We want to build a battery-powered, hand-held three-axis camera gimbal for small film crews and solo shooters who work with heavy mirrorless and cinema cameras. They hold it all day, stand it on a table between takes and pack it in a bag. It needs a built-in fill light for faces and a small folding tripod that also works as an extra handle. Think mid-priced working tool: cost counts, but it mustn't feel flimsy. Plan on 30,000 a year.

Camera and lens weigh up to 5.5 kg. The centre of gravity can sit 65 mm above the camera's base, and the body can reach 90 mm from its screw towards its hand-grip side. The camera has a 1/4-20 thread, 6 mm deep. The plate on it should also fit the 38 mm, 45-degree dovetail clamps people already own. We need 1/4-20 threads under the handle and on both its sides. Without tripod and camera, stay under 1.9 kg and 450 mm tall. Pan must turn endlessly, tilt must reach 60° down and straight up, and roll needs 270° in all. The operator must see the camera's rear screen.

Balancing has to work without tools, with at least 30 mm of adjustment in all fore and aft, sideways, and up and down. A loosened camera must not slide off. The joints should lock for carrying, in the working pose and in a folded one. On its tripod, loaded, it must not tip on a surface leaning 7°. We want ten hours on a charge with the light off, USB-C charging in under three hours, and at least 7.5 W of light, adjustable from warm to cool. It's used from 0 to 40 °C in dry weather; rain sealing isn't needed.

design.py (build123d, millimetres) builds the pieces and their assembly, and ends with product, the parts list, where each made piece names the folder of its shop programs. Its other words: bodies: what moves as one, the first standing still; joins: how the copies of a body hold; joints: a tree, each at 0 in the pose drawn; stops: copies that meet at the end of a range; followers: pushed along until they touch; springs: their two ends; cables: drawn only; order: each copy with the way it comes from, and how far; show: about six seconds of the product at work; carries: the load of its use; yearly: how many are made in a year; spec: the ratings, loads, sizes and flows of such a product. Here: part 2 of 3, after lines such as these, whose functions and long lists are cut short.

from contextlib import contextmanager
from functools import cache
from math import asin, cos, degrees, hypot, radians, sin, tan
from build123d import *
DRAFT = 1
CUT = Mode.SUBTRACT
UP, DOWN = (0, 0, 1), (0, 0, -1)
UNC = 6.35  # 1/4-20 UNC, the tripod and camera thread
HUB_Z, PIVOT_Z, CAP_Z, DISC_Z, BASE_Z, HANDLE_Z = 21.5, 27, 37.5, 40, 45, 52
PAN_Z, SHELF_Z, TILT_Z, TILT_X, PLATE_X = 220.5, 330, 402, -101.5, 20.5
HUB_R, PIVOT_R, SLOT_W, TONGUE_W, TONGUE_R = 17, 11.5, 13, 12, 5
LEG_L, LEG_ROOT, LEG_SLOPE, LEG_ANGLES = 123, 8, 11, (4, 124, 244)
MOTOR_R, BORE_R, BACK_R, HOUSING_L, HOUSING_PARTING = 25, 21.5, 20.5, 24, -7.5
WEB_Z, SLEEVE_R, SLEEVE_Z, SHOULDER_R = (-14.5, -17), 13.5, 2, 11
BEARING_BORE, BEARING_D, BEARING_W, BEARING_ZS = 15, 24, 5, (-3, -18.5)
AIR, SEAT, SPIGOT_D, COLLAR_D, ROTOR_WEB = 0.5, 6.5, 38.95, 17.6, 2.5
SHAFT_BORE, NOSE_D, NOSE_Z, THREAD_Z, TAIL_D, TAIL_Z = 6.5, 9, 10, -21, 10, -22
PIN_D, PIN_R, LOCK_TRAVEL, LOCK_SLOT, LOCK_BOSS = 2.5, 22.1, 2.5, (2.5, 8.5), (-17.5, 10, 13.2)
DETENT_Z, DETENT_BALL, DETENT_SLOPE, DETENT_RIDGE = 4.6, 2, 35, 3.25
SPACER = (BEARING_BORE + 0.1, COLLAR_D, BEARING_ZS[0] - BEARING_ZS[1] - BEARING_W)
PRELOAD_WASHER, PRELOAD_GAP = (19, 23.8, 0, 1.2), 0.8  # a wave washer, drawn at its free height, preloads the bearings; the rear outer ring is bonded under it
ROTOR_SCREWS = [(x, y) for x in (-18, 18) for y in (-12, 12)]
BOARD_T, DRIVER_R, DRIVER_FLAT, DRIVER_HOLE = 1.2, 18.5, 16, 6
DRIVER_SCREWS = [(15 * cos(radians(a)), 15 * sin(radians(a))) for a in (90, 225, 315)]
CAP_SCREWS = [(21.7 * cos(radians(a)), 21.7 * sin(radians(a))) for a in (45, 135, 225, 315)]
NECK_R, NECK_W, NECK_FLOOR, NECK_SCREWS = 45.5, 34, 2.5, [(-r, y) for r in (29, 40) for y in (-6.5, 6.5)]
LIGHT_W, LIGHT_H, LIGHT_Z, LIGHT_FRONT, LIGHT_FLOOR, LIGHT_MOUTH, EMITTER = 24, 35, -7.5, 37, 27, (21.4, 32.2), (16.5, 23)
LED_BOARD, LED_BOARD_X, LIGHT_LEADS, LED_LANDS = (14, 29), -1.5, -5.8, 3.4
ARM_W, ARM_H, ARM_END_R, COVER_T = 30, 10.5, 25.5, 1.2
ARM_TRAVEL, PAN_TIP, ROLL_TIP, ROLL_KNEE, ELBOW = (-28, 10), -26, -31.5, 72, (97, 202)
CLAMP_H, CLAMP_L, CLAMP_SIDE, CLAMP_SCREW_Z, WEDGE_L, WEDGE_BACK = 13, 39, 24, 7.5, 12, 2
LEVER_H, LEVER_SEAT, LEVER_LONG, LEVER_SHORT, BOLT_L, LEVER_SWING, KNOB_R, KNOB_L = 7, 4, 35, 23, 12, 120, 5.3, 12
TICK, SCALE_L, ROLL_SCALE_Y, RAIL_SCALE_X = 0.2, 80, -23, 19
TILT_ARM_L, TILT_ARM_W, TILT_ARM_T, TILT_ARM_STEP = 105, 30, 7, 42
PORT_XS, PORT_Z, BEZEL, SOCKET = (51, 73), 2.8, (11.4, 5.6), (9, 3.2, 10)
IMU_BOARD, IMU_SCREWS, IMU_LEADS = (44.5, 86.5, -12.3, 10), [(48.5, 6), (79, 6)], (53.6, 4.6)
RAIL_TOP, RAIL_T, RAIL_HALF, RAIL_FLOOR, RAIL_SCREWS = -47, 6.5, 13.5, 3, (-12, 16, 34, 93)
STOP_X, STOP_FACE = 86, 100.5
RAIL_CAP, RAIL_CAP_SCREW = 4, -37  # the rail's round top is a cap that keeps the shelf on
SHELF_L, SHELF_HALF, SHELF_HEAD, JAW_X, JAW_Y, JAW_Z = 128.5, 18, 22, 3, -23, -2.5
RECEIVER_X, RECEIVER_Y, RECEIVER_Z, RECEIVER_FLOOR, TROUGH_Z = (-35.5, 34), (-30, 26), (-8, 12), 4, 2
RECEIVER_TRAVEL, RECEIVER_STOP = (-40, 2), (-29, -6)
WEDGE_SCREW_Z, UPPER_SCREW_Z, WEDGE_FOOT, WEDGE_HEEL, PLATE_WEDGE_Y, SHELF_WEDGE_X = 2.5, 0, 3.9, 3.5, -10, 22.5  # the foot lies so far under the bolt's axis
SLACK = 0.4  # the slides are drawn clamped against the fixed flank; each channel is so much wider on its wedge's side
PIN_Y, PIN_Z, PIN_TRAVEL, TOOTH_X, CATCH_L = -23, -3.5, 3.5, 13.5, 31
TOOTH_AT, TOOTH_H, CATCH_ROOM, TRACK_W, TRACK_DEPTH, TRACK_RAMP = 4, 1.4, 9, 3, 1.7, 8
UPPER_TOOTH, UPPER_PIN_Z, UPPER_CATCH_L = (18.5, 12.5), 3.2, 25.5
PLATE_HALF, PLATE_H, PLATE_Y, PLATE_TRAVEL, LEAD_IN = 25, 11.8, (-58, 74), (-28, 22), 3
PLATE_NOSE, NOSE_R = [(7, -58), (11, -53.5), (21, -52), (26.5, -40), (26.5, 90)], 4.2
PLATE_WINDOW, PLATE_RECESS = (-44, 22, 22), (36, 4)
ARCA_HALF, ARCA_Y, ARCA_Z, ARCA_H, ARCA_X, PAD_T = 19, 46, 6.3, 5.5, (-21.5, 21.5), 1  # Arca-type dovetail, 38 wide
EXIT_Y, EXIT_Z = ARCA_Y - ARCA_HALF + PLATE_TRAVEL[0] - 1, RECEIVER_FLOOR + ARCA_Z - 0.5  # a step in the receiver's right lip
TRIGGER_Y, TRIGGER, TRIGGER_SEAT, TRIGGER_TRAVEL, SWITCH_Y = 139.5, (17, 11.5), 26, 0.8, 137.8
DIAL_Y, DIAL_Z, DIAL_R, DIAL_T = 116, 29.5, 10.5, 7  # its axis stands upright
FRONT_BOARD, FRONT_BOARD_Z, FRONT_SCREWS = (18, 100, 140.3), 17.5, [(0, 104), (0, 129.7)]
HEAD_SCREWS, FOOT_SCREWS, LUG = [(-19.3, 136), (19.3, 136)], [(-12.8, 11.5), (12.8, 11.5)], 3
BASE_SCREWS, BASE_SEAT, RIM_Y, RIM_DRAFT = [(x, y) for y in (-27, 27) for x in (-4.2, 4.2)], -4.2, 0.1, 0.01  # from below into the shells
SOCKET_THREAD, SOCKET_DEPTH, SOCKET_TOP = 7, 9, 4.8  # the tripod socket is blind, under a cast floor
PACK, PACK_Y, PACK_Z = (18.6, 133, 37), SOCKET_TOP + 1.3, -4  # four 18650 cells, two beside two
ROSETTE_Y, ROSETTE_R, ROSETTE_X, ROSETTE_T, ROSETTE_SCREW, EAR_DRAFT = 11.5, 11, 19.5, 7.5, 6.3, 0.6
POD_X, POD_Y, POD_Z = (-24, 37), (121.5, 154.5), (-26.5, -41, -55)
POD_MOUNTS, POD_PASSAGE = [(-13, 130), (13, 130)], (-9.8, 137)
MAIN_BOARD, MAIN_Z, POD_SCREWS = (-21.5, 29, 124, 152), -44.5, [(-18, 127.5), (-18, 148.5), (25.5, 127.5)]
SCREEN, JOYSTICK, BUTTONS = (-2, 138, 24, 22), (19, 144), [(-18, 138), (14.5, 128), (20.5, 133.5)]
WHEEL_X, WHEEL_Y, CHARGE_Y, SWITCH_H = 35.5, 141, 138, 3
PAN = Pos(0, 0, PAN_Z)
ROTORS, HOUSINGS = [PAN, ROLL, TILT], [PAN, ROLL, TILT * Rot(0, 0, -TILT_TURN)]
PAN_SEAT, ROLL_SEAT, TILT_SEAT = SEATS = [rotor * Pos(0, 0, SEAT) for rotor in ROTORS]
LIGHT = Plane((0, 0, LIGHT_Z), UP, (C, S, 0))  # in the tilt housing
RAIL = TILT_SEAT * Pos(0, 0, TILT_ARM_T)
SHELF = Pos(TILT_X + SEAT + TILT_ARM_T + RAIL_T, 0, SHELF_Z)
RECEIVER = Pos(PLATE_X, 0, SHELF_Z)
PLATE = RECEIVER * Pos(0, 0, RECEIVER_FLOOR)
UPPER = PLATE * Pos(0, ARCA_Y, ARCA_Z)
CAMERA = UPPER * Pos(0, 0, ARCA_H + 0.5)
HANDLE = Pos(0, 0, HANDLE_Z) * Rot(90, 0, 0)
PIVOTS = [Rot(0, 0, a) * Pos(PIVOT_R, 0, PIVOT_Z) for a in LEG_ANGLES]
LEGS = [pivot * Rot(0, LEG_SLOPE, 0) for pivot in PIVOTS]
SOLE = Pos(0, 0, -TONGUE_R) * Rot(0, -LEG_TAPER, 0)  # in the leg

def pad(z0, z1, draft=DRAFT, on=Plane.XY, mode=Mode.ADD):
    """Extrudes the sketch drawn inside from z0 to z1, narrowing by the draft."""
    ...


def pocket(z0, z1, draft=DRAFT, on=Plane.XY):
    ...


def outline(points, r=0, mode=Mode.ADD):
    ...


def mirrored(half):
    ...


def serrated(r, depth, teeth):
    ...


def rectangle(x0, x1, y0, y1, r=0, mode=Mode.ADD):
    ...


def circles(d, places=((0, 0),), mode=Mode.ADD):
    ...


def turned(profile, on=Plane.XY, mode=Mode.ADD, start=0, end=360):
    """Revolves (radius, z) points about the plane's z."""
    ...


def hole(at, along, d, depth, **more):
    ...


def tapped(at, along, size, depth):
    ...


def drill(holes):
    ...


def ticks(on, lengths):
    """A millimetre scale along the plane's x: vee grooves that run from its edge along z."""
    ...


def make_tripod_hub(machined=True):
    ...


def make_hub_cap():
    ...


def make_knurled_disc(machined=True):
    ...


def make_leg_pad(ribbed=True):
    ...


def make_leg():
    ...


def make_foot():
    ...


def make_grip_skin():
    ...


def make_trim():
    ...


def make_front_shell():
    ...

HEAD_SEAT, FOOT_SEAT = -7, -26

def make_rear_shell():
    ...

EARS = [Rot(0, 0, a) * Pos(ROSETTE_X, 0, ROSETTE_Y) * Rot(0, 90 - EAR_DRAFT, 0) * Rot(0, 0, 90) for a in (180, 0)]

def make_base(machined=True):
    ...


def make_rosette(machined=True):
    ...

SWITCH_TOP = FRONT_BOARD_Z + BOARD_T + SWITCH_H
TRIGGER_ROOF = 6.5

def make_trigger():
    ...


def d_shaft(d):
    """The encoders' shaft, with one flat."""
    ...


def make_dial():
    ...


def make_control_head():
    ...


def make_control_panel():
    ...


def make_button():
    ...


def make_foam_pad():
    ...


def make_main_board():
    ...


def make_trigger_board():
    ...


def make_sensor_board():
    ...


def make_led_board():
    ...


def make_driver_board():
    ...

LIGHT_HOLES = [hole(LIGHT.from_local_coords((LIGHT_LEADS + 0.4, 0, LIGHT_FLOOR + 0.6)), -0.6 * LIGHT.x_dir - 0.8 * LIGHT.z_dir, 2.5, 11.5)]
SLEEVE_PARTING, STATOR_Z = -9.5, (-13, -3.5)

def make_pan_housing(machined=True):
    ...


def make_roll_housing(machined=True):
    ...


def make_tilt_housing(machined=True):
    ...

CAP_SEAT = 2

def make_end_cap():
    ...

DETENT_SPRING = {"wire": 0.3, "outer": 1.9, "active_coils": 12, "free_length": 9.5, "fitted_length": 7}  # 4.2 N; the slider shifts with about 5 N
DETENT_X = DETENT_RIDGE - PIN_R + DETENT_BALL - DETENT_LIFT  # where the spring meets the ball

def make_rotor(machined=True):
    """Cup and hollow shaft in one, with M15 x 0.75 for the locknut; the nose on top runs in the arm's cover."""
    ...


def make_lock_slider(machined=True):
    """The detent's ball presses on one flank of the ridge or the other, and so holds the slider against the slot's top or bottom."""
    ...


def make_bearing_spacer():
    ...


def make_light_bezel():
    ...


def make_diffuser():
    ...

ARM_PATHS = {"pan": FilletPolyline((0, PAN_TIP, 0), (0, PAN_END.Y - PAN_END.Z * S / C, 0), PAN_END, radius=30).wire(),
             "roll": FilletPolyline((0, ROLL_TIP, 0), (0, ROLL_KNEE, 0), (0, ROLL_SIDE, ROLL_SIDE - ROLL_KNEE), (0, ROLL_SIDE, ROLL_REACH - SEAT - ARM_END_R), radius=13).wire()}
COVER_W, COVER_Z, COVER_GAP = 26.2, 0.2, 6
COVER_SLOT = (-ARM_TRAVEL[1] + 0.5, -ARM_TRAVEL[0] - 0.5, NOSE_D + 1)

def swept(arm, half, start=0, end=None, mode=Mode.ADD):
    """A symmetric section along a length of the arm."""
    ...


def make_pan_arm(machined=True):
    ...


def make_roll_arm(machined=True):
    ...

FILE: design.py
def make_cover(name):
    """Bonded with structural epoxy to the bare ledges once the harness is laid, it closes the arm's section against twist. The rotor's nose runs in its slot and ends the arm's travel."""
    front, rear, width = COVER_SLOT
    with BuildPart() as cover:
        swept(name, [(COVER_W / 2, COVER_Z), (COVER_W / 2, COVER_Z + COVER_T)], 0, ARM_PATHS[name].length - COVER_GAP)
        with pocket(0, 2, 0), Locations((0, (front + rear) / 2)):
            SlotCenterToCenter(rear - front, width, 90)
    return cover.part


def make_pan_cover():
    return make_cover("pan")


def make_roll_cover():
    return make_cover("roll")


def make_arm_plug():
    with BuildPart() as plug:
        with pad(0, 1.5, 4):
            outline(mirrored([(14.7, 0.2), (14.6, 4), (8.4, 10.3)]), 1.2)
        with pad(0, -2.5, 0):
            outline(mirrored([(8, 1.6), (7.8, 7.4), (6.8, 8.4)]))
        with pocket(-2.5, 0, 0):
            outline(mirrored([(6.4, 3), (6.4, 6.9)]))
    return plug.part


CLAMP_HOLES = [tapped((CLAMP_SIDE + 0.1, 0, CLAMP_SCREW_Z), (-1, 0, 0), 4, 8.5)]
CLAMP_MOUTH = [(-16, -1), (-15.8, 4.3), (-8.6, 11.5), (9.1, 11.5), (15.9, 4.7), (16, -1)]
CLAMP_SEAT, CLAMP_CHANNEL = 9.8, [(-15.3, 0), (-15.1, 4), (-8.3, 10.8), (8.8, 10.8), (15.2, 4.4), (15.3, 0)]


def make_arm_clamp(machined=True):
    with BuildPart() as clamp:
        with pad(0, CLAMP_H, 0.6):
            Circle(MOTOR_R - 0.1)
            with Locations((CLAMP_SIDE + 0.1, 0)):
                Rectangle(46, CLAMP_L, align=(Align.MAX, Align.CENTER), mode=Mode.INTERSECT)
        with pocket(-25, 25, 0, Plane.XZ):
            outline(CLAMP_CHANNEL)
        for s in (-1, 1):  # lead-in, so that the arm doesn't snag
            with pocket(s * CLAMP_L / 2, s * (CLAMP_L / 2 - 2), 22, Plane.XZ):
                outline(CLAMP_MOUTH)
        with pocket(0, 10.8, 0.6):  # holds the wedge
            rectangle(8, ARM_W / 2 + WEDGE_BACK + 0.4, -WEDGE_L / 2 - 0.3, WEDGE_L / 2 + 0.3)
        with pocket(CLAMP_H, 0):
            rectangle(-30, LOCK_BOSS[0] + 0.5, -LOCK_BOSS[1] / 2 - 0.5, LOCK_BOSS[1] / 2 + 0.5, 1)
        with pocket(CLAMP_H, 10, 0), PolarLocations(0, 2):
            outline([(-8, 14), (-8, -7), (7, 14)], 1.5)
        with pocket(CLAMP_H, CLAMP_SEAT, 0):
            circles(4.8, ROTOR_SCREWS)
        with pocket(CLAMP_SEAT, 0, 0.6):
            circles(3, ROTOR_SCREWS)
        if machined:
            drill(CLAMP_HOLES)
    return clamp.part


def make_arm_wedge():
    with BuildPart() as wedge:  # x = 0 is the arm's edge
        with pad(WEDGE_BACK, -5.5, 0.6, Plane.YZ):
            rectangle(-WEDGE_L / 2, WEDGE_L / 2, 0.1, 10.65)
        with pocket(-7, 7, 0, Plane.XZ):
            outline([(0.2, 0), (0.2, 3.8), (-6, 10), (-6, 0)])
    return wedge.part


def make_dovetail_wedge(screw_z):
    """Its foot lies under the slide, whose edge is x = 0. Its saddle bears under the bolt, which takes the lift: so the flank draws the slide down onto the floor."""
    foot = screw_z - WEDGE_FOOT
    with BuildPart() as wedge:
        with pad(-7, 7, 0, Plane.XZ):
            outline([(WEDGE_HEEL, 5.1), (0.5, 5.2), (-2.8, 5.1), (-2.8, 3.8), (0.2, 0.8), (0.2, -0.1), (-2.8, -0.2), (-2.8, foot + 0.1), (0.5, foot), (WEDGE_HEEL, foot + 0.1)])
        with pad(-4, 6, 0, mode=Mode.INTERSECT):
            rectangle(-2.8, WEDGE_HEEL, -WEDGE_L / 2, WEDGE_L / 2, 1.5)
        with pocket(WEDGE_HEEL, WEDGE_BACK, 0, Plane.YZ):
            SlotCenterPoint((0, screw_z + 4), (0, screw_z), 4.04)
        for s in (-1, 1):  # on these ramps the entering slide pushes it back
            with pocket(s * WEDGE_L / 2, s * (WEDGE_L / 2 - 2), 20, Plane.XZ):
                outline([(-9, 0), (0.45, 0), (0.45, 1.5), (-9, 10.95)])
    return wedge.part


def make_wedge():
    return make_dovetail_wedge(WEDGE_SCREW_Z)


def make_upper_wedge():
    return make_dovetail_wedge(UPPER_SCREW_Z)


def bolt_socket(top):
    """Takes the head of an ISO 4017 M4 bolt. A lever is bonded with its clamp tight, on the flat that sets it as drawn."""
    with pocket(LEVER_SEAT, top, -DRAFT):
        RegularPolygon(3.55, 6, major_radius=False)
    with pocket(0, LEVER_SEAT):
        Circle(2.2)


def make_lever(length):
    with BuildPart() as lever:
        for z, arm_z in (0, 1.5), (LEVER_H, LEVER_H - 0.5):
            with pad(LEVER_SEAT, z):
                Circle(5)
            with pad(LEVER_SEAT, arm_z, 3):
                outline([(0, -2.8), (length, -1.9), (length, 1.9), (0, 2.8)], 0.8)
        bolt_socket(LEVER_H)
    return lever.part


def make_long_lever():
    return make_lever(LEVER_LONG)


def make_short_lever():
    return make_lever(LEVER_SHORT)


def make_clamp_knob():
    with BuildPart() as knob:  # on the mount, where a lever would strike camera, plate or shelf
        with pad(0, 1.5, 0):
            Circle(KNOB_R + 0.1)
        with pad(1.5, KNOB_L, 0.6):
            outline(serrated(KNOB_R, 0.4, 18))
        bolt_socket(KNOB_L)
    return knob.part


# Tilt arm, rail and camera mount
TILT_ARM_HOLES = [*[tapped((x, 0, TILT_ARM_T), DOWN, 3, 6 if x > TILT_ARM_STEP else 8) for x in RAIL_SCREWS], *[tapped((x, y, 0), DOWN, 2, 4) for x, y in IMU_SCREWS]]
TILT_ARM_SEAT = 3.8


def port_slots():
    with pad(TILT_ARM_W / 2 + 1, 11.5, 0.6, Plane.XZ), Locations(*[(x, PORT_Z) for x in PORT_XS]):
        SlotOverall(BEZEL[0] + 0.15, BEZEL[1] + 0.15)


def make_tilt_arm(machined=True):
    half = TILT_ARM_W / 2
    with BuildPart() as ports:
        port_slots()
    with BuildPart() as arm:
        with pad(TILT_ARM_T, -3):
            Circle(MOTOR_R - 0.1)
            rectangle(0, TILT_ARM_L, -half, half, 2)
        with pocket(-30, 30, 0, Plane.XZ):  # thin where it passes the light
            outline([(-30, 0), (TILT_ARM_STEP, 0), (TILT_ARM_STEP + 2, -3), (89, -3), (TILT_ARM_L + 1, 0), (TILT_ARM_L + 1, -5), (-30, -5)])
        with pocket(0, TILT_ARM_T):
            rectangle(-30, LOCK_BOSS[0] + 0.5, -LOCK_BOSS[1] / 2 - 0.5, LOCK_BOSS[1] / 2 + 0.5, 1)
        with pocket(TILT_ARM_T, 2, 2):  # the rail closes these
            rectangle(-6.5, 45, -8, 8, 3)
            rectangle(26, 101.5, 2.3 - half, half - 2.3, 2)
        with pocket(2, -1, 0):
            rectangle(TILT_ARM_STEP + 2, 87, 2.5 - half, half - 2.5, 1.5)
        with pocket(0, 4.5, 2):
            with Locations((0, 17.5), (0, -17.5)):
                SlotOverall(22, 8)
        with pad(1, TILT_ARM_T, 2):
            circles(6.6, [(x, 0) for x in RAIL_SCREWS[1:]])
        with pad(-1, 0, 0):
            circles(5, IMU_SCREWS)
        with pocket(TILT_ARM_T, TILT_ARM_SEAT, 0):
            circles(4.8, ROTOR_SCREWS)
        with pocket(TILT_ARM_SEAT, 0):
            circles(3, ROTOR_SCREWS)
        with pocket(2, 0, 0):
            circles(NOSE_D + 2)
        add(ports.part, mode=CUT)
        if machined:
            drill(TILT_ARM_HOLES)
    return arm.part


def make_port_bezel():
    with BuildPart() as bezel:
        with pad(0, -2.2, 0):
            SlotOverall(*BEZEL)
        with pocket(0, -2.2, 0):
            SlotOverall(SOCKET[0] + 0.2, SOCKET[1] + 0.2)
    return bezel.part


RAIL_SECTION = mirrored([(15, 0), (15, 1.2), (RAIL_HALF - 3, 1.2), (RAIL_HALF, 4.2), (RAIL_HALF, RAIL_T), (4.6, RAIL_T), (4.6, RAIL_FLOOR)])
RAIL_HOLES = [*[hole((x, 0, RAIL_FLOOR), DOWN, 3.2, RAIL_FLOOR + 1, countersink=6.8) for x in RAIL_SCREWS], *[tapped((x, 0, RAIL_FLOOR), DOWN, 2.5, RAIL_FLOOR + 1.5) for x in (STOP_X, RAIL_CAP_SCREW)]]
RAIL_TICKS = (1.3, 1.9, 2.8)


def make_rail():
    with BuildPart() as rail:
        with pad(RAIL_TOP + RAIL_CAP, TILT_ARM_L, 0, Plane.YZ):
            outline(RAIL_SECTION)
        drill(RAIL_HOLES)
        ticks(Plane((RAIL_SCALE_X + SCALE_L, -RAIL_HALF, RAIL_T), (-1, 0, 0), DOWN), RAIL_TICKS)
    return rail.part


def make_rail_cap():
    with BuildPart() as cap:  # shuts the dovetail's grooves
        for z in (0, RAIL_T):
            with pad(RAIL_FLOOR, z):
                rectangle(RAIL_TOP, RAIL_TOP + 2 * RAIL_CAP, -TILT_ARM_W / 2, TILT_ARM_W / 2, 3)
                rectangle(RAIL_TOP + RAIL_CAP, RAIL_TOP + 3 * RAIL_CAP, -TILT_ARM_W, TILT_ARM_W, mode=CUT)
        with pad(-TILT_ARM_W, TILT_ARM_W, 0, Plane.XZ, Mode.INTERSECT):
            rectangle(RAIL_TOP - 0.1, RAIL_TOP + 3 * RAIL_CAP, 0, RAIL_T, 2)
        with pad(RAIL_FLOOR, RAIL_FLOOR + 1.7, 0):  # its tongue lies in the rail's channel
            rectangle(RAIL_TOP + 1, RAIL_CAP_SCREW + 3.5, -4.4, 4.4)
            circles(2.7, [(RAIL_CAP_SCREW, 0)], CUT)
    return cap.part


def make_shelf_stop():
    face, end = STOP_FACE - STOP_X, TILT_ARM_L - STOP_X
    with BuildPart() as stop:  # the loosened shelf lands on its step
        with pad(-3.5, 3.5, 0, Plane.XZ):
            outline([(-3.5, 0), (end + 0.3, 0), (end + 0.4, -2), (end + 5.5, -2), (end + 5.5, 0), (end + 3, 0.3), (end + 2.8, 3),
                     (face + 3.5, 3), (face + 2.5, 5.2), (face, 5.2), (face, 3), (2.8, 3), (2.8, 1.7), (-3.5, 1.7)])
        with pocket(0, 1.7, 0):
            Circle(1.35)
    return stop.part


JAW_STOP = (-2, -19.2)  # a screw from below runs in the jaw's slot and keeps the loosened jaw behind the rail's flank
SHELF_HOLES = [tapped((JAW_X, -14, JAW_Z), (0, 1, 0), 4, 8.5), tapped((*JAW_STOP, -10), UP, 2.5, 16)]
JAW, JAW_HEEL, JAW_ROCKER = (-4.4, 10, 10), 5.5, 0.4
SHELF_CHANNEL = mirrored([(RAIL_HALF + 2.3, 0), (RAIL_HALF - 2.8, -5.1), (RAIL_HALF - 2.8, -9)])


def jaw_window():
    with pad(SHELF_HEAD + 1, 14, 0.6, Plane.XZ):
        rectangle(JAW[0] - 0.3, JAW[1] + 0.3, JAW_Z - JAW[2] / 2 - 0.3, JAW_Z + JAW[2] / 2 + 0.3, 1)
    with pad(14, 5, 2, Plane.XZ):
        circles(2.9, [(JAW_X, JAW_Z)])


def make_shelf(machined=True):
    stop = PLATE_X - SHELF.position.X + RECEIVER_STOP[0]
    with BuildPart() as window:
        jaw_window()
    with BuildPart() as shelf:
        for z in (5, -10):
            with pad(0, z):
                outline([(-6.3, -SHELF_HEAD), (12, -SHELF_HEAD), (22, -SHELF_HALF), (22, SHELF_HALF), (12, SHELF_HEAD), (-6.3, SHELF_HEAD)], 1)
        with pocket(-25, 25, 0, Plane.XZ):
            outline([(9, 5), (18, 0), (23, 0), (23, 5)])
        with BuildPart():
            with pad(20, SHELF_L, 0, Plane.YZ):
                outline(mirrored([(SHELF_HALF, 0), (SHELF_HALF, -1), (SHELF_HALF - 3, -4), (SHELF_HALF - 3.1, -10)]))
            with pocket(-25, 25, 0, Plane.XZ):
                outline([(SHELF_L, 0), (SHELF_L - 0.1, -6), (SHELF_L - 8, -10), (SHELF_L, -10)])
        with pocket(-10, -2.5, 2):  # cored from below
            for y in (-6.2, 6.2):
                rectangle(12.5, SHELF_L - 8, y - 5, y + 5, 2)
        with pocket(-10, 2, 2):
            rectangle(3.2, 10, -2.5, 17.5, 2)
        with pocket(-10, -4.5):  # the receiver's stop screw runs here
            rectangle(stop + RECEIVER_TRAVEL[0] - 1.3, stop + RECEIVER_TRAVEL[1] + 1.3, SHELF_HALF - 4.6, 20)
        for z in (5, -10):
            with pocket(0, z, -DRAFT):
                rectangle(-12, -5.1, -15.5, 15.5)
                rectangle(-12, -0.6, -15.4, 10)  # on this side the jaw is the lip
        add(window.part, mode=CUT)
        if machined:
            with pocket(-11, 6, 0):
                outline([(x, y) for y, x in SHELF_CHANNEL])
            drill(SHELF_HOLES)
    return shelf.part

def make_shelf_jaw():
    """A rocking clamp: the lever bears on a ridge, between the toe on the rail's flank and the heel on the shelf."""
    flank, floor = -RAIL_HALF - JAW_Y, -14 - JAW_Y
    stop_x, stop_z = JAW_STOP[0] - JAW_X, JAW_STOP[1] - JAW_Y
    with BuildPart() as jaw:  # z runs inward from the ridge
        with pad(JAW_ROCKER, flank + 1.6, 0.6):
            rectangle(JAW[0] - 0.2 - JAW_X, JAW[1] - JAW_X, -JAW[2] / 2, JAW[2] / 2, 1)
        with pad(JAW_ROCKER, 0, 30):
            Rectangle(2.4, JAW[2] - 0.4)
        with pocket(-6, 6, 0, Plane.XZ):
            outline([(-5.3 - JAW_X, flank + 3), (-1.3 - JAW_X, flank - 1), (-2.8, 5.5), (3.5, 5.5), (JAW_HEEL, floor), (9, floor), (9, 15), (-5.3 - JAW_X, 15)])
            rectangle(stop_x - 1.5, stop_x + 1.5, stop_z - 1.75, stop_z + 1.85, 1)  # lets the jaw out by 0.6
        with pocket(0, 6):
            Circle(2.4)
    return jaw.part


def dovetail(half, height):
    """Half of a 45 degree slide on z = 0: a land of 1, and a flank 3 deep."""
    return [(half, 0), (half, 1), (half - 3, 4), (half - 3, height)]

def undercut(half, height):
    """Half of the channel that a 45 degree cutter leaves for such a slide."""
    return [(half + 1, 0), (half - 2.8, 3.8), (half - 2.8, height)]


def channel(half):
    return [(x + SLACK * (x > 0), z) for x, z in mirrored(half)]


RECEIVER_SECTION = [(RECEIVER_X[0], RECEIVER_Z[0]), (RECEIVER_X[1], RECEIVER_Z[0]), (RECEIVER_X[1], RECEIVER_Z[1]),
                    *channel([(x, RECEIVER_FLOOR + z) for x, z in [(PLATE_HALF + 0.3, 0), (PLATE_HALF + 0.3, 0.7), *undercut(PLATE_HALF, RECEIVER_Z[1] - RECEIVER_FLOOR)[1:]][::-1]]
                             + [(17.3, RECEIVER_FLOOR), (15.3, TROUGH_Z)]),
                    (RECEIVER_X[0], RECEIVER_Z[1])]
RECEIVER_HOLES = [tapped((RECEIVER_X[1], PLATE_WEDGE_Y, RECEIVER_FLOOR + WEDGE_SCREW_Z), (-1, 0, 0), 4, 8), tapped((SHELF_WEDGE_X, RECEIVER_Y[1], -WEDGE_SCREW_Z), (0, -1, 0), 4, 7.5),
                  tapped((RECEIVER_STOP[0], RECEIVER_Y[1], RECEIVER_STOP[1]), (0, -1, 0), 2.5, 12), hole((RECEIVER_X[1], PIN_Y, PIN_Z), (-1, 0, 0), 4.1, RECEIVER_X[1] - TOOTH_X + TOOTH_AT + CATCH_ROOM)]
WEDGE_POCKET = (-3.1, WEDGE_HEEL + SLACK, WEDGE_L / 2 + 0.2)
PLATE_WEDGE = Pos(PLATE_HALF, PLATE_WEDGE_Y, RECEIVER_FLOOR)  # in the receiver
SHELF_WEDGE = Pos(SHELF_WEDGE_X, SHELF_HALF, 0) * Rot(0, 180, 0) * Rot(0, 0, 90)
UPPER_WEDGE = Pos(0, ARCA_Y + ARCA_HALF, ARCA_Z) * Rot(0, 0, 90)  # in the lower plate


def tooth_slot():
    with Locations((-PIN_TRAVEL / 2, 0)):
        RectangleRounded(PIN_TRAVEL + 2, 2.2, 1)


def catch_track(on, start, end, mouth):
    """In a plate's underside: the bay in which the catch's tooth rests from start to end, and the lane by which it leaves when pressed. The ramp at the mouth lets the plate click in."""
    r = TRACK_W / 2
    with pocket(0, -TRACK_DEPTH, 0, on):
        rectangle(start - 1, end + 1, -PIN_TRAVEL - r, r, r)
        outline([(end - 0.5, -PIN_TRAVEL - r), (mouth, -PIN_TRAVEL - r), (mouth, r), (mouth - TRACK_RAMP, r - PIN_TRAVEL), (end - 0.5, r - PIN_TRAVEL)])


def wedge_pocket(place, screw_z=WEDGE_SCREW_Z):
    with pocket(screw_z - WEDGE_FOOT - 0.1, 9, 0, Plane(place)):
        rectangle(WEDGE_POCKET[0], WEDGE_POCKET[1], -WEDGE_POCKET[2], WEDGE_POCKET[2], 1.5)


def make_receiver():
    with BuildPart() as receiver:
        with pad(-RECEIVER_Y[1], -RECEIVER_Y[0], 0, Plane.XZ):
            outline(RECEIVER_SECTION)
        with pocket(-40, 40, 0, Plane.YZ):
            outline(channel([(y, -z) for y, z in undercut(SHELF_HALF, 9)]))
        with pocket(RECEIVER_Z[1], EXIT_Z, 0):  # the upper plate slides out over this wherever the lower one is set
            rectangle(0, RECEIVER_X[1], EXIT_Y, RECEIVER_Y[1])
        wedge_pocket(PLATE_WEDGE)
        wedge_pocket(SHELF_WEDGE)
        with pocket(RECEIVER_FLOOR, PIN_Z, 0), Locations((TOOTH_X, PIN_Y)):
            tooth_slot()
        drill(RECEIVER_HOLES)
    return receiver.part


CATCH_HOLES = [hole((0, 2, TOOTH_AT), (0, -1, 0), 1.85, 5.5, ream=1.98)]


def push_pin_profile(length):
    return [(1.7, 0), (2, 0.3), (2, length - 2), (2.5, length - 1.5), (2.5, length)]


def make_push_pin(length):
    with BuildPart() as pin:
        turned([(0, 0), *push_pin_profile(length), (0, length)])
        drill(CATCH_HOLES)
    return pin.part


def make_catch_pin():
    return make_push_pin(CATCH_L)


def make_upper_catch_pin():
    return make_push_pin(UPPER_CATCH_L)


PLATE_SECTION = mirrored(dovetail(PLATE_HALF, PLATE_H)[:2] + [(PLATE_HALF - 3.5, 4.5), (PLATE_HALF - 3.5, PLATE_H)])
UPPER_CATCH = Pos(UPPER_TOOTH[0], ARCA_Y + UPPER_TOOTH[1], UPPER_PIN_Z)  # its tooth, in the lower plate
PLATE_HOLES = [tapped((0, PLATE_Y[1], ARCA_Z + UPPER_SCREW_Z), (0, -1, 0), 4, 8.5), tapped((0, PLATE_Y[0], 5), (0, 1, 0), UNC, 8),
               hole((UPPER_TOOTH[0], PLATE_Y[1], UPPER_PIN_Z), (0, -1, 0), 4.1, PLATE_Y[1] - UPPER_CATCH.position.Y + TOOTH_AT + CATCH_ROOM)]
PLATE_TRACK = (PIN_Y - PLATE_TRAVEL[1], PIN_Y - PLATE_TRAVEL[0], PLATE_Y[1])
UPPER_TRACK = (-UPPER_TOOTH[0], 1.2 - UPPER_TOOTH[0], -ARCA_X[0])


def lead_in(half, end):
    """The two corners with which a slide that runs along x enters its channel."""
    for s in (-1, 1):
        outline([(end - LEAD_IN, s * half), (end, s * half), (end, s * (half - LEAD_IN))])


def make_lower_plate():
    with BuildPart() as plate:
        with pad(-PLATE_Y[1], -PLATE_Y[0], 0, Plane.XZ):
            outline(PLATE_SECTION)
        with pad(0, PLATE_H, 0, mode=Mode.INTERSECT):
            outline(mirrored(PLATE_NOSE), NOSE_R)
        with pocket(-30, 30, 0, Plane.YZ), Locations((ARCA_Y, ARCA_Z)):
            outline(channel(undercut(ARCA_HALF, 7)))
        for width, floor in (PLATE_WINDOW[2], 0), PLATE_RECESS:
            with pocket(floor, PLATE_H, 0):
                rectangle(-width / 2, width / 2, *PLATE_WINDOW[:2], 6)
        wedge_pocket(UPPER_WEDGE, UPPER_SCREW_Z)
        with pocket(0, ARCA_Z, 0, Plane(UPPER_CATCH * Rot(0, 0, 90))):
            tooth_slot()
        catch_track(Plane((TOOTH_X, 0, 0), (0, 1, 0), DOWN), *PLATE_TRACK)
        with pocket(0, -PLATE_H, 0, Plane((0, 0, 0), (0, 1, 0), DOWN)):
            lead_in(PLATE_HALF, PLATE_Y[1])
        drill(PLATE_HOLES)
    return plate.part


ARCA_GROOVE = 2.7
UPPER_SECTION = mirrored([(5.5, ARCA_GROOVE), (5.5, 0), *dovetail(ARCA_HALF, ARCA_H), (14.5, ARCA_H), (14.5, ARCA_H - 0.4), (6, ARCA_H - 0.4), (6, ARCA_H)])
UPPER_HOLES = [hole((0, 0, ARCA_H), DOWN, 6.5, 4)]


def make_upper_plate():
    with BuildPart() as plate:
        with pad(*ARCA_X, 0, Plane.YZ):
            outline(UPPER_SECTION)
        catch_track(Plane((0, UPPER_TOOTH[1], 0), (-1, 0, 0), DOWN), *UPPER_TRACK)
        with pocket(0, -ARCA_H, 0, Plane((0, 0, 0), (-1, 0, 0), DOWN)):
            lead_in(ARCA_HALF, -ARCA_X[0])
        drill(UPPER_HOLES)
    return plate.part


def make_camera_pad():
    with BuildPart() as rubber:
        with pad(0, PAD_T, 0):
            RectangleRounded(41, 8, 1)
    return rubber.part


# Bought parts
def make_turned(*profile):
    with BuildPart() as part:
        turned(profile)
    return part.part


def make_ring(bore, d, z0, z1):
    return make_turned((bore / 2, z0), (d / 2, z0), (d / 2, z1), (bore / 2, z1))


TRIGGER_SPRING = {"wire": 0.4, "outer": 4, "active_coils": 10, "free_length": 15.5, "fitted_length": round(TRIGGER_SEAT + TRIGGER_ROOF - SWITCH_TOP, 1)}
CATCH_SPRING = {"wire": 0.4, "outer": 3.8, "active_coils": 8, "free_length": 11, "fitted_length": CATCH_ROOM}


def make_spring(wire, outer, fitted_length, **_):
    return make_ring(outer - 2 * wire, outer, 0, fitted_length)


def make_trigger_spring():
    return make_spring(**TRIGGER_SPRING)


def make_catch_spring():
    return make_spring(**CATCH_SPRING)


def make_detent_spring():
    return make_spring(**DETENT_SPRING)


def make_ball(d):
    with BuildPart() as ball:
        Sphere(d / 2)
    return ball.part


def make_screw(d, length, head_d, head_h, kind="socket"):
    with BuildPart() as screw:
        if kind == "countersunk":
            turned([(0, -length), (d / 2, -length), (d / 2, -head_h), (head_d / 2, 0), (0, 0)])
        elif kind == "hexagon":
            turned([(0, -length), (d / 2, -length), (d / 2, 0), (0, 0)])
            with pad(0, head_h, 0):
                RegularPolygon(head_d / 2, 6, major_radius=False)
        else:
            edge = 0.2 if kind == "socket" else 0.5 * head_h
            turned([(0, -length), (d / 2, -length), (d / 2, 0), (head_d / 2, 0), (head_d / 2, head_h - edge), (head_d / 2 - edge, head_h), (0, head_h)])
        top = 0 if kind == "countersunk" else head_h
        if kind != "hexagon":
            with pocket(top, top - head_h / 2, 0):
                if kind == "pan":
                    with PolarLocations(0, 2, 0, 180):
                        Rectangle(head_d / 2, d / 4)
                else:
                    RegularPolygon(0.35 * d, 6, major_radius=False)
    return screw.part


def make_pack():
    with BuildPart() as pack:
        with pad(0, PACK[1], 0):
            SlotOverall(PACK[2], PACK[0], rotation=90)
    return pack.part


def make_switch():
    with BuildPart() as switch:
        with pad(0, SWITCH_H, 0):
            Rectangle(4.5, 4.5)
        with pocket(SWITCH_H, SWITCH_H - 0.5 - TRIGGER_TRAVEL, 0):
            Circle(1.3)
    return switch.part


def make_encoder(height):
    """Stands with its x side on the board, so far from the shaft."""
    with BuildPart() as encoder:
        with pad(-8, -4, 0):
            rectangle(-height, 2.5, -4.5, 4.5)
        with pocket(-4, -7, 0):
            Circle(1.55)
    return encoder.part


def make_encoder_shaft():
    with BuildPart() as shaft:
        with pad(-7, -DIAL_T / 2, 0):
            Circle(1.5)
        with pad(-DIAL_T / 2, -0.5, 0):
            d_shaft(3)
    return shaft.part


def make_joystick():
    with BuildPart() as joystick:
        with pad(0, 5, 0):
            Rectangle(11, 11)
        with Locations((0, 0, 4)):
            Sphere(3.05, mode=CUT)
    return joystick.part


def make_stick():
    with BuildPart() as stick:
        Sphere(3)
        turned([(0, 0), (1.5, 0), (1.5, 8.5), (4.7, 9), (4.7, 11), (3.8, 11.6), (0, 11)])
    return stick.part


def make_screen():
    with BuildPart() as screen:
        with pad(0, 1, 0):
            Rectangle(*SCREEN[2:])
        with pad(0, -2, 0):
            Rectangle(SCREEN[2] - 3.4, SCREEN[3] - 3.4)
    return screen.part


def make_socket():
    with BuildPart() as socket:  # USB Type-C receptacle, mouth 8.34 x 2.56
        with pad(0, -SOCKET[2], 0):
            SlotOverall(*SOCKET[:2])
        with pocket(0, -6.2, 0):
            SlotOverall(8.34, 2.56)
        with pad(-6.2, -1.5, 0):
            Rectangle(6.7, 0.7)
    return socket.part


LENS = Plane((-0.5, -40, 55.5), (1, 0, 0), (0, -1, 0))
RECORD = Plane((-72.5, -60.5, 107.5), (1, 0, 0), (0, -0.6, 0.8))


def make_camera():
    with BuildPart() as camera:
        with pad(-27, 40, 0, Plane.XZ):
            outline([(-92, 0), (52, 0), (59, 13), (59, 98), (48, 111), (33, 116), (17, 126), (-21, 126), (-38, 115), (-56, 114), (-88, 117), (-95.5, 100), (-95.5, 21)], 9)
        fillet(camera.faces().sort_by(Axis.Y)[-1].edges() + camera.faces().sort_by(Axis.Y)[0].edges(), 3)
        with BuildPart():
            with pad(1, 120, 0):
                rectangle(-96, -57, -72, -20, 15)
            with pad(-100, -50, 0, Plane.YZ, Mode.INTERSECT):
                outline([(-20, 1), (-70, 1), (-73, 22), (-70, 24), (-70, 88), (-73, 96), (-73, 98.1), (-46.5, 118), (-20, 118)])
            with pad(0, 80, 0, Plane.XZ, Mode.INTERSECT):
                outline([(-91, 0), (-56, 0), (-56, 119), (-87, 116), (-97, 99), (-97, 22)], 4)
        with BuildPart(mode=CUT):  # the seam and the latch of the card door
            with pad(40, 80, 0, Plane.XZ):
                rectangle(-99, -81, 28, 70, 2)
                rectangle(-99, -81.7, 28.7, 69.3, 1.3, CUT)
                rectangle(-91, -84.5, 49, 55)
            with pocket(20, 80, 0):
                rectangle(-95.2, -57.8, -69.2, -20, 14.2)
        with pad(-2, 3, 10, LENS):
            circles(13, [(-27.5, -47), (27.5, -47)])
        with pad(-2, 1.5, 10, Plane(RECORD.location * Pos(-12, -2, 0))):
            circles(7)
        turned([(0, 0), (1.5, 0), (1.5, 14), (4.5, 14), (4.5, 16), (0, 16)], Plane((39, -20, 106), z_dir=(0.3, 0, 1)))
        with pocket(0, 6, 0):
            Circle(UNC / 2)
    return camera.part


def make_lens():
    with BuildPart() as lens:
        turned([(0, 0), (32, 0), (32, 8), (48, 18), (48, 66), (52, 70), (52, 92), (55, 94), (55, 118), (54, 120), (51, 120), (51, 117), (49, 116), (34, 108), (33, 108), (33, 103),
                (22, 98), (22, 94), (0, 94)])
        for z, r in (28, 55.5), (76, 57.5):
            with pad(z, z + 10, 0):
                outline(serrated(r, 1.6, 120))
    return lens.part


def facing(place, at, way, x=None):
    """A place at a point of another, with its z along way."""
    return place * Plane(origin=at, x_dir=x, z_dir=way).location


X, Y = Vector(1, 0, 0), Vector(0, 1, 0)
BOLT_END = WEDGE_BACK + BOLT_L - LEVER_SEAT
WEDGES = [RECEIVER * SHELF_WEDGE, RECEIVER * PLATE_WEDGE, PLATE * UPPER_WEDGE]
LONG_LEVERS = [facing(seat, (ARM_W / 2 + BOLT_END, 0, CLAMP_SCREW_Z), X, (0, 1, -0.12)) for seat in SEATS[:2]]
KNOBS = [facing(wedge, (BOLT_END, 0, z), X, Y) for wedge, z in zip(WEDGES, (WEDGE_SCREW_Z, WEDGE_SCREW_Z, UPPER_SCREW_Z))]
SHORT_LEVER = facing(SHELF, (JAW_X, JAW_Y, JAW_Z), -Y, (-0.06, 0, -1))
LEVERS = [*LONG_LEVERS, *KNOBS, SHORT_LEVER]
CAPS = [housing * Pos(0, 0, -HOUSING_L) * Rot(180, 0, 0) for housing in HOUSINGS[1:]]
DRIVERS = [housing * Pos(0, 0, -HOUSING_L - BOARD_T) for housing in HOUSINGS]
ROSETTES = [Pos(0, 0, HANDLE_Z) * ear for ear in EARS]
DIALS = [facing(HANDLE, (0, DIAL_Y, DIAL_Z), -Y, UP), facing(HANDLE, (WHEEL_X, WHEEL_Y, POD_Z[1]), X, UP)]
REAR = MAIN_Z - BOARD_T
SWITCHES = [HANDLE * Pos(0, SWITCH_Y, FRONT_BOARD_Z + BOARD_T), *[facing(HANDLE, (x, y, REAR), DOWN, X) for x, y in BUTTONS]]
STICK = facing(HANDLE, (*JOYSTICK, REAR), DOWN, X)
PORTS = [facing(TILT_SEAT, (x, 0.1 - TILT_ARM_W / 2, PORT_Z), -Y, X) for x in PORT_XS]
LAMP = HOUSINGS[2] * LIGHT.location
SLEEVE = facing(HOUSINGS[2], LIGHT_HOLES[0]["at"], LIGHT_HOLES[0]["along"])
CATCHES = [facing(RECEIVER, (TOOTH_X - TOOTH_AT, PIN_Y, PIN_Z), X, Y), facing(PLATE * UPPER_CATCH, (0, -TOOTH_AT, 0), Y, -X)]
DETENTS = [facing(rotor, (DETENT_X, 0, DETENT_Z), X, Y) for rotor in ROTORS]

if __name__ == "__main__":
    leg, foot, rosette, dial, button, switch = make_leg(), make_foot(), make_rosette(), make_dial(), make_button(), make_switch()
    rotor, driver, slider, cap, clamp = make_rotor(), make_driver_board(), make_lock_slider(), make_end_cap(), make_arm_clamp()
    long_lever, knob, wedge, socket = make_long_lever(), make_clamp_knob(), make_wedge(), make_socket()
    board_screw, small_screw, neck_screw = make_screw(2, 5, 4, 1.6, "pan"), make_screw(2, 6, 3.8, 2), make_screw(2.5, 8, 5.6, 1.55, "countersunk")
    assembly = Compound(children=[
        Pos(0, 0, HUB_Z) * Rot(0, 0, LEG_ANGLES[0]) * make_tripod_hub(),  # Tripod hub-1
        Pos(0, 0, CAP_Z) * Rot(0, 0, LEG_ANGLES[0]) * make_hub_cap(),  # Hub cap-1
        Pos(0, 0, DISC_Z) * make_knurled_disc(),  # Knurled disc-1
        Pos(0, 0, HUB_Z) * make_ring(0, UNC, 0, 30),  # Tripod stud-1
        *[place * leg for place in LEGS],  # Leg
        *[place * make_leg_pad() for place in LEGS],  # Leg pad
        *[place * SOLE * foot for place in LEGS],  # Foot
        *[facing(place, (0, -9, 0), Y) * make_ring(0, 3, 0, 18) for place in PIVOTS],  # Leg pin
        *[facing(place, (0, s * (SLOT_W / 2 - 0.8), 0), s * Y) * make_ring(3.2, 7, 0, 0.8) for place in PIVOTS for s in (1, -1)],  # Wave washer
        Pos(0, 0, HANDLE_Z) * make_base(),  # Base-1
        *[place * rosette for place in ROSETTES],  # Rosette
        *[place * Pos(0, y, 2.5) * make_screw(2.5, 8, 4.5, 2.5) for place in ROSETTES for y in (-ROSETTE_SCREW, ROSETTE_SCREW)],  # Rosette screw
        HANDLE * make_front_shell(),  # Front shell-1
        HANDLE * make_rear_shell(),  # Rear shell-1
        HANDLE * make_grip_skin(),  # Grip skin-1
        HANDLE * make_trim(),  # Trim-1
        *[facing(HANDLE, (x, y, HEAD_SEAT), DOWN) * make_screw(2.9, 16, 5.5, 2.4, "pan") for x, y in HEAD_SCREWS],  # Head screw

        *[facing(HANDLE, (x, y, FOOT_SEAT), DOWN) * make_screw(2.9, 38, 5.5, 2.4, "pan") for x, y in FOOT_SCREWS],  # Foot screw
        *[facing(Pos(0, 0, HANDLE_Z), (x, y, BASE_SEAT), DOWN) * make_screw(2.9, 13, 5.5, 2.4, "pan") for x, y in BASE_SCREWS],  # Base screw
        Pos(0, -PACK_Z, HANDLE_Z + SOCKET_TOP) * make_foam_pad(),  # Foam pad-1
        Pos(0, -PACK_Z, HANDLE_Z + PACK_Y) * make_pack(),  # Battery pack-1
        HANDLE * Pos(0, TRIGGER_Y, TRIGGER_SEAT) * make_trigger(),  # Trigger-1
        HANDLE * Pos(0, SWITCH_Y, SWITCH_TOP) * make_trigger_spring(),  # Trigger spring-1
        HANDLE * Pos(0, 0, FRONT_BOARD_Z) * make_trigger_board(),  # Trigger board-1
        *[facing(HANDLE, (x, y, FRONT_BOARD_Z), DOWN) * make_screw(2.2, 6.5, 4.2, 1.8, "pan") for x, y in FRONT_SCREWS],  # Trigger board screw
        *[place * switch for place in SWITCHES],  # Switch

        *[place * make_ring(0, 2.5, SWITCH_H - 0.5, SWITCH_H + 1.2) for place in SWITCHES],  # Switch plunger
        *[place * dial for place in DIALS],  # Dial
        DIALS[0] * make_encoder(DIAL_Z - FRONT_BOARD_Z - BOARD_T),  # Front encoder-1
        DIALS[0] * make_encoder_shaft(),  # Front encoder shaft-1
        DIALS[1] * make_encoder(POD_Z[1] - MAIN_Z),  # Side encoder-1
        DIALS[1] * make_encoder_shaft(),  # Side encoder shaft-1
        HANDLE * make_control_head(),  # Control head-1
        *[facing(HANDLE, (x, y, POD_Z[0] - 2), DOWN) * make_screw(2.9, 9.5, 5.5, 2.4, "pan") for x, y in POD_MOUNTS],  # Mounting screw
        HANDLE * Pos(0, 0, REAR) * make_main_board(),  # Main board-1
        HANDLE * make_control_panel(),  # Control panel-1
        *[facing(HANDLE, (x, y, POD_Z[2] + 1), DOWN) * make_screw(2.2, 16, 4.2, 1.8, "pan") for x, y in POD_SCREWS],  # Panel screw
        *[facing(HANDLE, (x, y, POD_Z[2] + 2), DOWN) * button for x, y in BUTTONS],  # Button
        facing(HANDLE, (*SCREEN[:2], POD_Z[2] + 1), DOWN, X) * make_screen(),  # Touchscreen-1
        STICK * make_joystick(),  # Joystick-1
        STICK * Pos(0, 0, 4) * make_stick(),  # Joystick stick-1
        *[place * socket for place in [*PORTS, facing(HANDLE, (POD_X[0] + 0.2, CHARGE_Y, MAIN_Z + SOCKET[1] / 2), -X, Y)]],  # USB socket
        PAN * make_pan_housing(),  # Pan housing-1
        HOUSINGS[1] * make_roll_housing(),  # Roll housing-1
        HOUSINGS[2] * make_tilt_housing(),  # Tilt housing-1
        *[place * make_ring(2 * SLEEVE_R, 36, *STATOR_Z) for place in HOUSINGS],  # Stator
        *[place * make_turned((19.5, AIR), (20.5, AIR), (20.5, -13), (18.5, -13), (18.5, -3.5), (19.5, -3.5)) for place in ROTORS],  # Magnet ring
        *[place * Pos(0, 0, z) * make_ring(17.92, BEARING_D, 0, BEARING_W) for place in HOUSINGS for z in BEARING_ZS],  # Outer ring
        *[place * Pos(0, 0, z) * make_ring(BEARING_BORE, 17.9, 0, BEARING_W) for place in ROTORS for z in BEARING_ZS],  # Inner ring
        *[place * Pos(0, 0, BEARING_ZS[0] - SPACER[2]) * make_bearing_spacer() for place in ROTORS],  # Bearing spacer
        *[place * Pos(0, 0, BEARING_ZS[1] + BEARING_W) * make_ring(*PRELOAD_WASHER) for place in HOUSINGS],  # Preload washer
        *[place * rotor for place in ROTORS],  # Rotor
        *[place * Pos(0, 0, BEARING_ZS[1]) * make_turned((7.5, 0), (8.8, 0), (8.8, -0.4), (10, -0.4), (10, -2.5), (7.5, -2.5)) for place in ROTORS],  # Locknut
        *[place * make_ring(TAIL_D, 15, TAIL_Z, THREAD_Z) for place in ROTORS],  # Sensing magnet
        *[place * driver for place in DRIVERS],  # Driver board
        *[facing(place, (x, y, 0), DOWN) * board_screw for place in DRIVERS for x, y in DRIVER_SCREWS],  # Board screw
        PAN * make_ring(0, DRIVER_HOLE - 0.2, -HOUSING_L - 2, TAIL_Z - 0.1),  # Slip ring stator-1
        PAN * make_ring(0, SHAFT_BORE - 0.1, TAIL_Z, -4),  # Slip ring rotor-1
        *[place * cap for place in CAPS],  # End cap
        *[place * Pos(x, y, CAP_SEAT) * small_screw for place in CAPS for x, y in CAP_SCREWS],  # Cap screw
        *[place * Pos(-PIN_R, 0, (sum(LOCK_SLOT) + LOCK_TRAVEL) / 2) * slider for place in ROTORS],  # Lock slider
        *[place * Pos(-PIN_R, 0, AIR) * make_ring(0, PIN_D, 0, 12) for place in ROTORS],  # Lock pin
        *[place * make_detent_spring() for place in DETENTS],  # Detent spring
        *[place * Pos(0, 0, -DETENT_BALL / 2) * make_ball(DETENT_BALL) for place in DETENTS],  # Detent ball
        PAN_SEAT * make_pan_arm(),  # Pan arm-1
        PAN_SEAT * make_pan_cover(),  # Pan cover-1
        ROLL_SEAT * make_roll_arm(),  # Roll arm-1
        ROLL_SEAT * make_roll_cover(),  # Roll cover-1
        *[facing(seat, (0, tip, 0), -Y, X) * make_arm_plug() for seat, tip in zip(SEATS, (PAN_TIP, ROLL_TIP))],  # Arm plug
        *[place * Pos(x, y, 0) * neck_screw for place in HOUSINGS[1:] for x, y in NECK_SCREWS],  # Neck screw
        *[seat * clamp for seat in SEATS[:2]],  # Arm clamp
        *[seat * Pos(x, y, CLAMP_SEAT) * make_screw(2.5, 14, 4.5, 2.5) for seat in SEATS[:2] for x, y in ROTOR_SCREWS],  # Clamp screw
        *[seat * Pos(ARM_W / 2, 0, 0) * make_arm_wedge() for seat in SEATS[:2]],  # Arm wedge
        *[place * wedge for place in WEDGES[:2]],  # Wedge
        WEDGES[2] * make_upper_wedge(),  # Upper wedge-1
        *[place * long_lever for place in LONG_LEVERS],  # Long lever
        SHORT_LEVER * make_short_lever(),  # Short lever-1
        *[place * knob for place in KNOBS],  # Clamp knob
        *[place * Pos(0, 0, LEVER_SEAT) * make_screw(4, BOLT_L, 7, 2.8, "hexagon") for place in LEVERS[:5]],  # Lever bolt
        LEVERS[5] * Pos(0, 0, LEVER_SEAT) * make_screw(4, 20, 7, 2.8, "hexagon"),  # Jaw bolt-1
        SLEEVE * make_ring(1.85, 2.45, 1.8, 8.8),  # Grommet-1
        LAMP * Pos(LED_BOARD_X, 0, LIGHT_FLOOR) * make_led_board(),  # LED board-1
        LAMP * Pos(0, 0, LIGHT_FRONT - 1.5) * make_light_bezel(),  # Light bezel-1
        LAMP * Pos(0, 0, LIGHT_FRONT - 1.5) * make_diffuser(),  # Diffuser-1
        TILT_SEAT * make_tilt_arm(),  # Tilt arm-1
        *[TILT_SEAT * Pos(x, y, TILT_ARM_SEAT) * make_screw(2.5, 8, 4.5, 2.5) for x, y in ROTOR_SCREWS],  # Tilt arm screw
        TILT_SEAT * make_sensor_board(),  # Sensor board-1
        *[TILT_SEAT * Pos(x, y, BOARD_T) * make_screw(2, 4, 4, 1.6, "pan") for x, y in IMU_SCREWS],  # Sensor board screw
        *[place * make_port_bezel() for place in PORTS],  # Port bezel
        RAIL * make_rail(),  # Rail-1
        *[RAIL * Pos(x, 0, RAIL_FLOOR) * make_screw(3, 8, 6.7, 1.86, "countersunk") for x in RAIL_SCREWS],  # Rail screw
        RAIL * Pos(STOP_X, 0, RAIL_FLOOR) * make_shelf_stop(),  # Shelf stop-1
        RAIL * make_rail_cap(),  # Rail cap-1
        *[RAIL * Pos(x, 0, RAIL_FLOOR + 1.7) * make_screw(2.5, 5, 4.7, 1.5, "button") for x in (STOP_X, RAIL_CAP_SCREW)],  # Shelf stop screw
        SHELF * make_shelf(),  # Shelf-1
        facing(SHELF, (JAW_X, JAW_Y, JAW_Z), Y, X) * make_shelf_jaw(),  # Shelf jaw-1
        facing(SHELF, (*JAW_STOP, -10), DOWN) * make_screw(2.5, 14, 4.5, 2.5),  # Jaw stop screw-1
        RECEIVER * make_receiver(),  # Receiver-1
        facing(RECEIVER, (RECEIVER_STOP[0], RECEIVER_Y[1], RECEIVER_STOP[1]), Y) * make_screw(2.5, 12, 4.5, 2.5),  # Receiver stop screw-1
        CATCHES[0] * make_catch_pin(),  # Catch pin-1
        RECEIVER * Pos(TOOTH_X, PIN_Y, RECEIVER_FLOOR + TOOTH_H) * make_ring(0, 2, -10, 0),  # Catch tooth-1
        *[place * Pos(0, 0, -CATCH_ROOM) * make_catch_spring() for place in CATCHES],  # Catch spring
        PLATE * make_lower_plate(),  # Lower plate-1
        CATCHES[1] * make_upper_catch_pin(),  # Upper catch pin-1
        UPPER * Pos(*UPPER_TOOTH, TOOTH_H) * make_ring(0, 2, -6, 0),  # Upper catch tooth-1
        UPPER * make_upper_plate(),  # Upper plate-1
        *[UPPER * Pos(0, y, ARCA_H - 0.4) * make_camera_pad() for y in (-10.25, 10.25)],  # Camera pad
        facing(UPPER, (0, 0, ARCA_GROOVE), DOWN) * make_screw(UNC, 7.8, 10.5, 2.5, "pan"),  # Camera screw-1
        CAMERA * make_camera(),  # Camera-1
        CAMERA * LENS.location * make_lens(),  # Lens-1
        CAMERA * LENS.location * make_turned((0, 94), (22, 94), (22, 96), (15, 98.5), (8, 99.6), (0, 100)),  # Lens glass-1
        CAMERA * RECORD.location * make_turned((0, 0), (5.5, 0), (5.5, 1.2), (4, 2.2), (0, 2.5)),  # Camera button-1
    ])


def copies(name, *numbers):
    """Named copies: one number is that copy, two are a run."""
    return [f"{name}-{n}" for n in range(numbers[0], numbers[-1] + 1)]


def point(place, *at):
    return [round(v, 3) for v in (place * Pos(*at)).position]


def way(place, *along):
    return [round(v, 4) for v in (place * Pos(*along)).position - place.position]


def put(names, place, along, travel):
    return {"put": [names] if isinstance(names, str) else names, "from": way(place, *along), "travel": travel}


def joint(name, kind, on, place, axis, limits=None, **more):
    return {"name": name, "type": kind, "on": on, "moves": name, "at": point(place, 0, 0, 0), "axis": way(place, *axis), **({"range": list(limits)} if limits else {}), **more}


def cable(d, *runs):
    """A smooth lead through runs of (body, place, points)."""
    stations = [(body, Vector(point(place, *at))) for body, place, points in runs for at in points]
    steps = [(b - a).normalized() for (_, a), (_, b) in zip(stations, stations[1:])]
    return {"d": d, "finish": "black rubber", "through": [[body, list(at), way(WORLD, *(a + b).normalized())] for (body, at), a, b in zip(stations, steps[:1] + steps, steps + steps[-1:])]}


def thread(d, pitch, male, start, end):
    return [{"male": male, "d": d, "pitch": pitch, "from": [0, 0, start], "to": [0, 0, end]}]


WORLD = Location()
PAINT, PLASTIC, RUBBER, ANODISED = "#262628 paint", "#2a2a2c plastic", "#1c1c1d rubber", "#222224 anodised aluminium"
MADE = {
    ("aluminium A380", PAINT): ["Tripod hub", "Hub cap", "Base", "Pan housing", "Roll housing", "Tilt housing", "End cap", "Rotor", "Pan arm", "Roll arm", "Arm clamp", "Tilt arm", "Shelf", "Rosette", "Knurled disc",
                                "Long lever", "Short lever", "Clamp knob", "Rail cap"],
    ("zinc", PAINT): ["Lock slider"],
    ("zinc", "nickel"): ["Arm wedge", "Wedge", "Upper wedge", "Shelf jaw", "Shelf stop"],
    ("aluminium 6063-T6", ANODISED): ["Rail", "Receiver", "Lower plate", "Upper plate"],
    ("stainless steel 303", "stainless steel"): ["Catch pin", "Upper catch pin"],
    ("aluminium 6061-T6", "aluminium"): ["Bearing spacer"],
    ("spring steel", "steel"): ["Detent spring"],
    ("stainless steel 304", "stainless steel"): ["Trigger spring", "Catch spring"],
    ("PA6-GF30", PLASTIC): ["Leg", "Front shell", "Rear shell"],
    ("PC-ABS", PLASTIC): ["Control head", "Control panel", "Trigger", "Dial", "Button", "Arm plug"],
    ("aluminium 5052-H32", ANODISED): ["Pan cover", "Roll cover"],
    ("ABS", "#e8d3b8 paint"): ["Trim"],
    ("PC", "#d9d9dc plastic"): ["Light bezel"],
    ("PC", "#ecc9a0 plastic"): ["Diffuser"],
    ("ABS", "#a5b95a plastic"): ["Port bezel"],
    ("rubber NBR", RUBBER): ["Grip skin", "Leg pad", "Foot", "Camera pad"],
    ("foam", "black foam"): ["Foam pad"],
    ("FR4", "black"): ["Main board", "Trigger board", "Driver board", "Sensor board", "LED board"],
}
# Machine screws go in with threadlocker, all but those that the hand turns
SCREWS = {"Rosette screw": "ISO4762 M2.5x8", "Head screw": "TAPPING 2.9x16", "Foot screw": "TAPPING 2.9x38", "Trigger board screw": "TAPPING 2.2x6.5", "Mounting screw": "TAPPING 2.9x9.5",
          "Panel screw": "TAPPING 2.2x16", "Board screw": "ISO7045 M2x5", "Cap screw": "ISO4762 M2x6", "Neck screw": "ISO10642 M2.5x8", "Clamp screw": "ISO4762 M2.5x14",
          "Lever bolt": "ISO4017 M4x12", "Jaw bolt": "ISO4017 M4x20", "Tilt arm screw": "ISO4762 M2.5x8", "Sensor board screw": "ISO7045 M2x4", "Rail screw": "ISO10642 M3x8",
          "Shelf stop screw": "ISO7380 M2.5x5", "Receiver stop screw": "ISO4762 M2.5x12", "Jaw stop screw": "ISO4762 M2.5x14", "Base screw": "TAPPING 2.9x13"}
STANDARD = {"Outer ring": "BEARING 6802", "Inner ring": "BEARING 6802", "Detent ball": "BALL 2"}
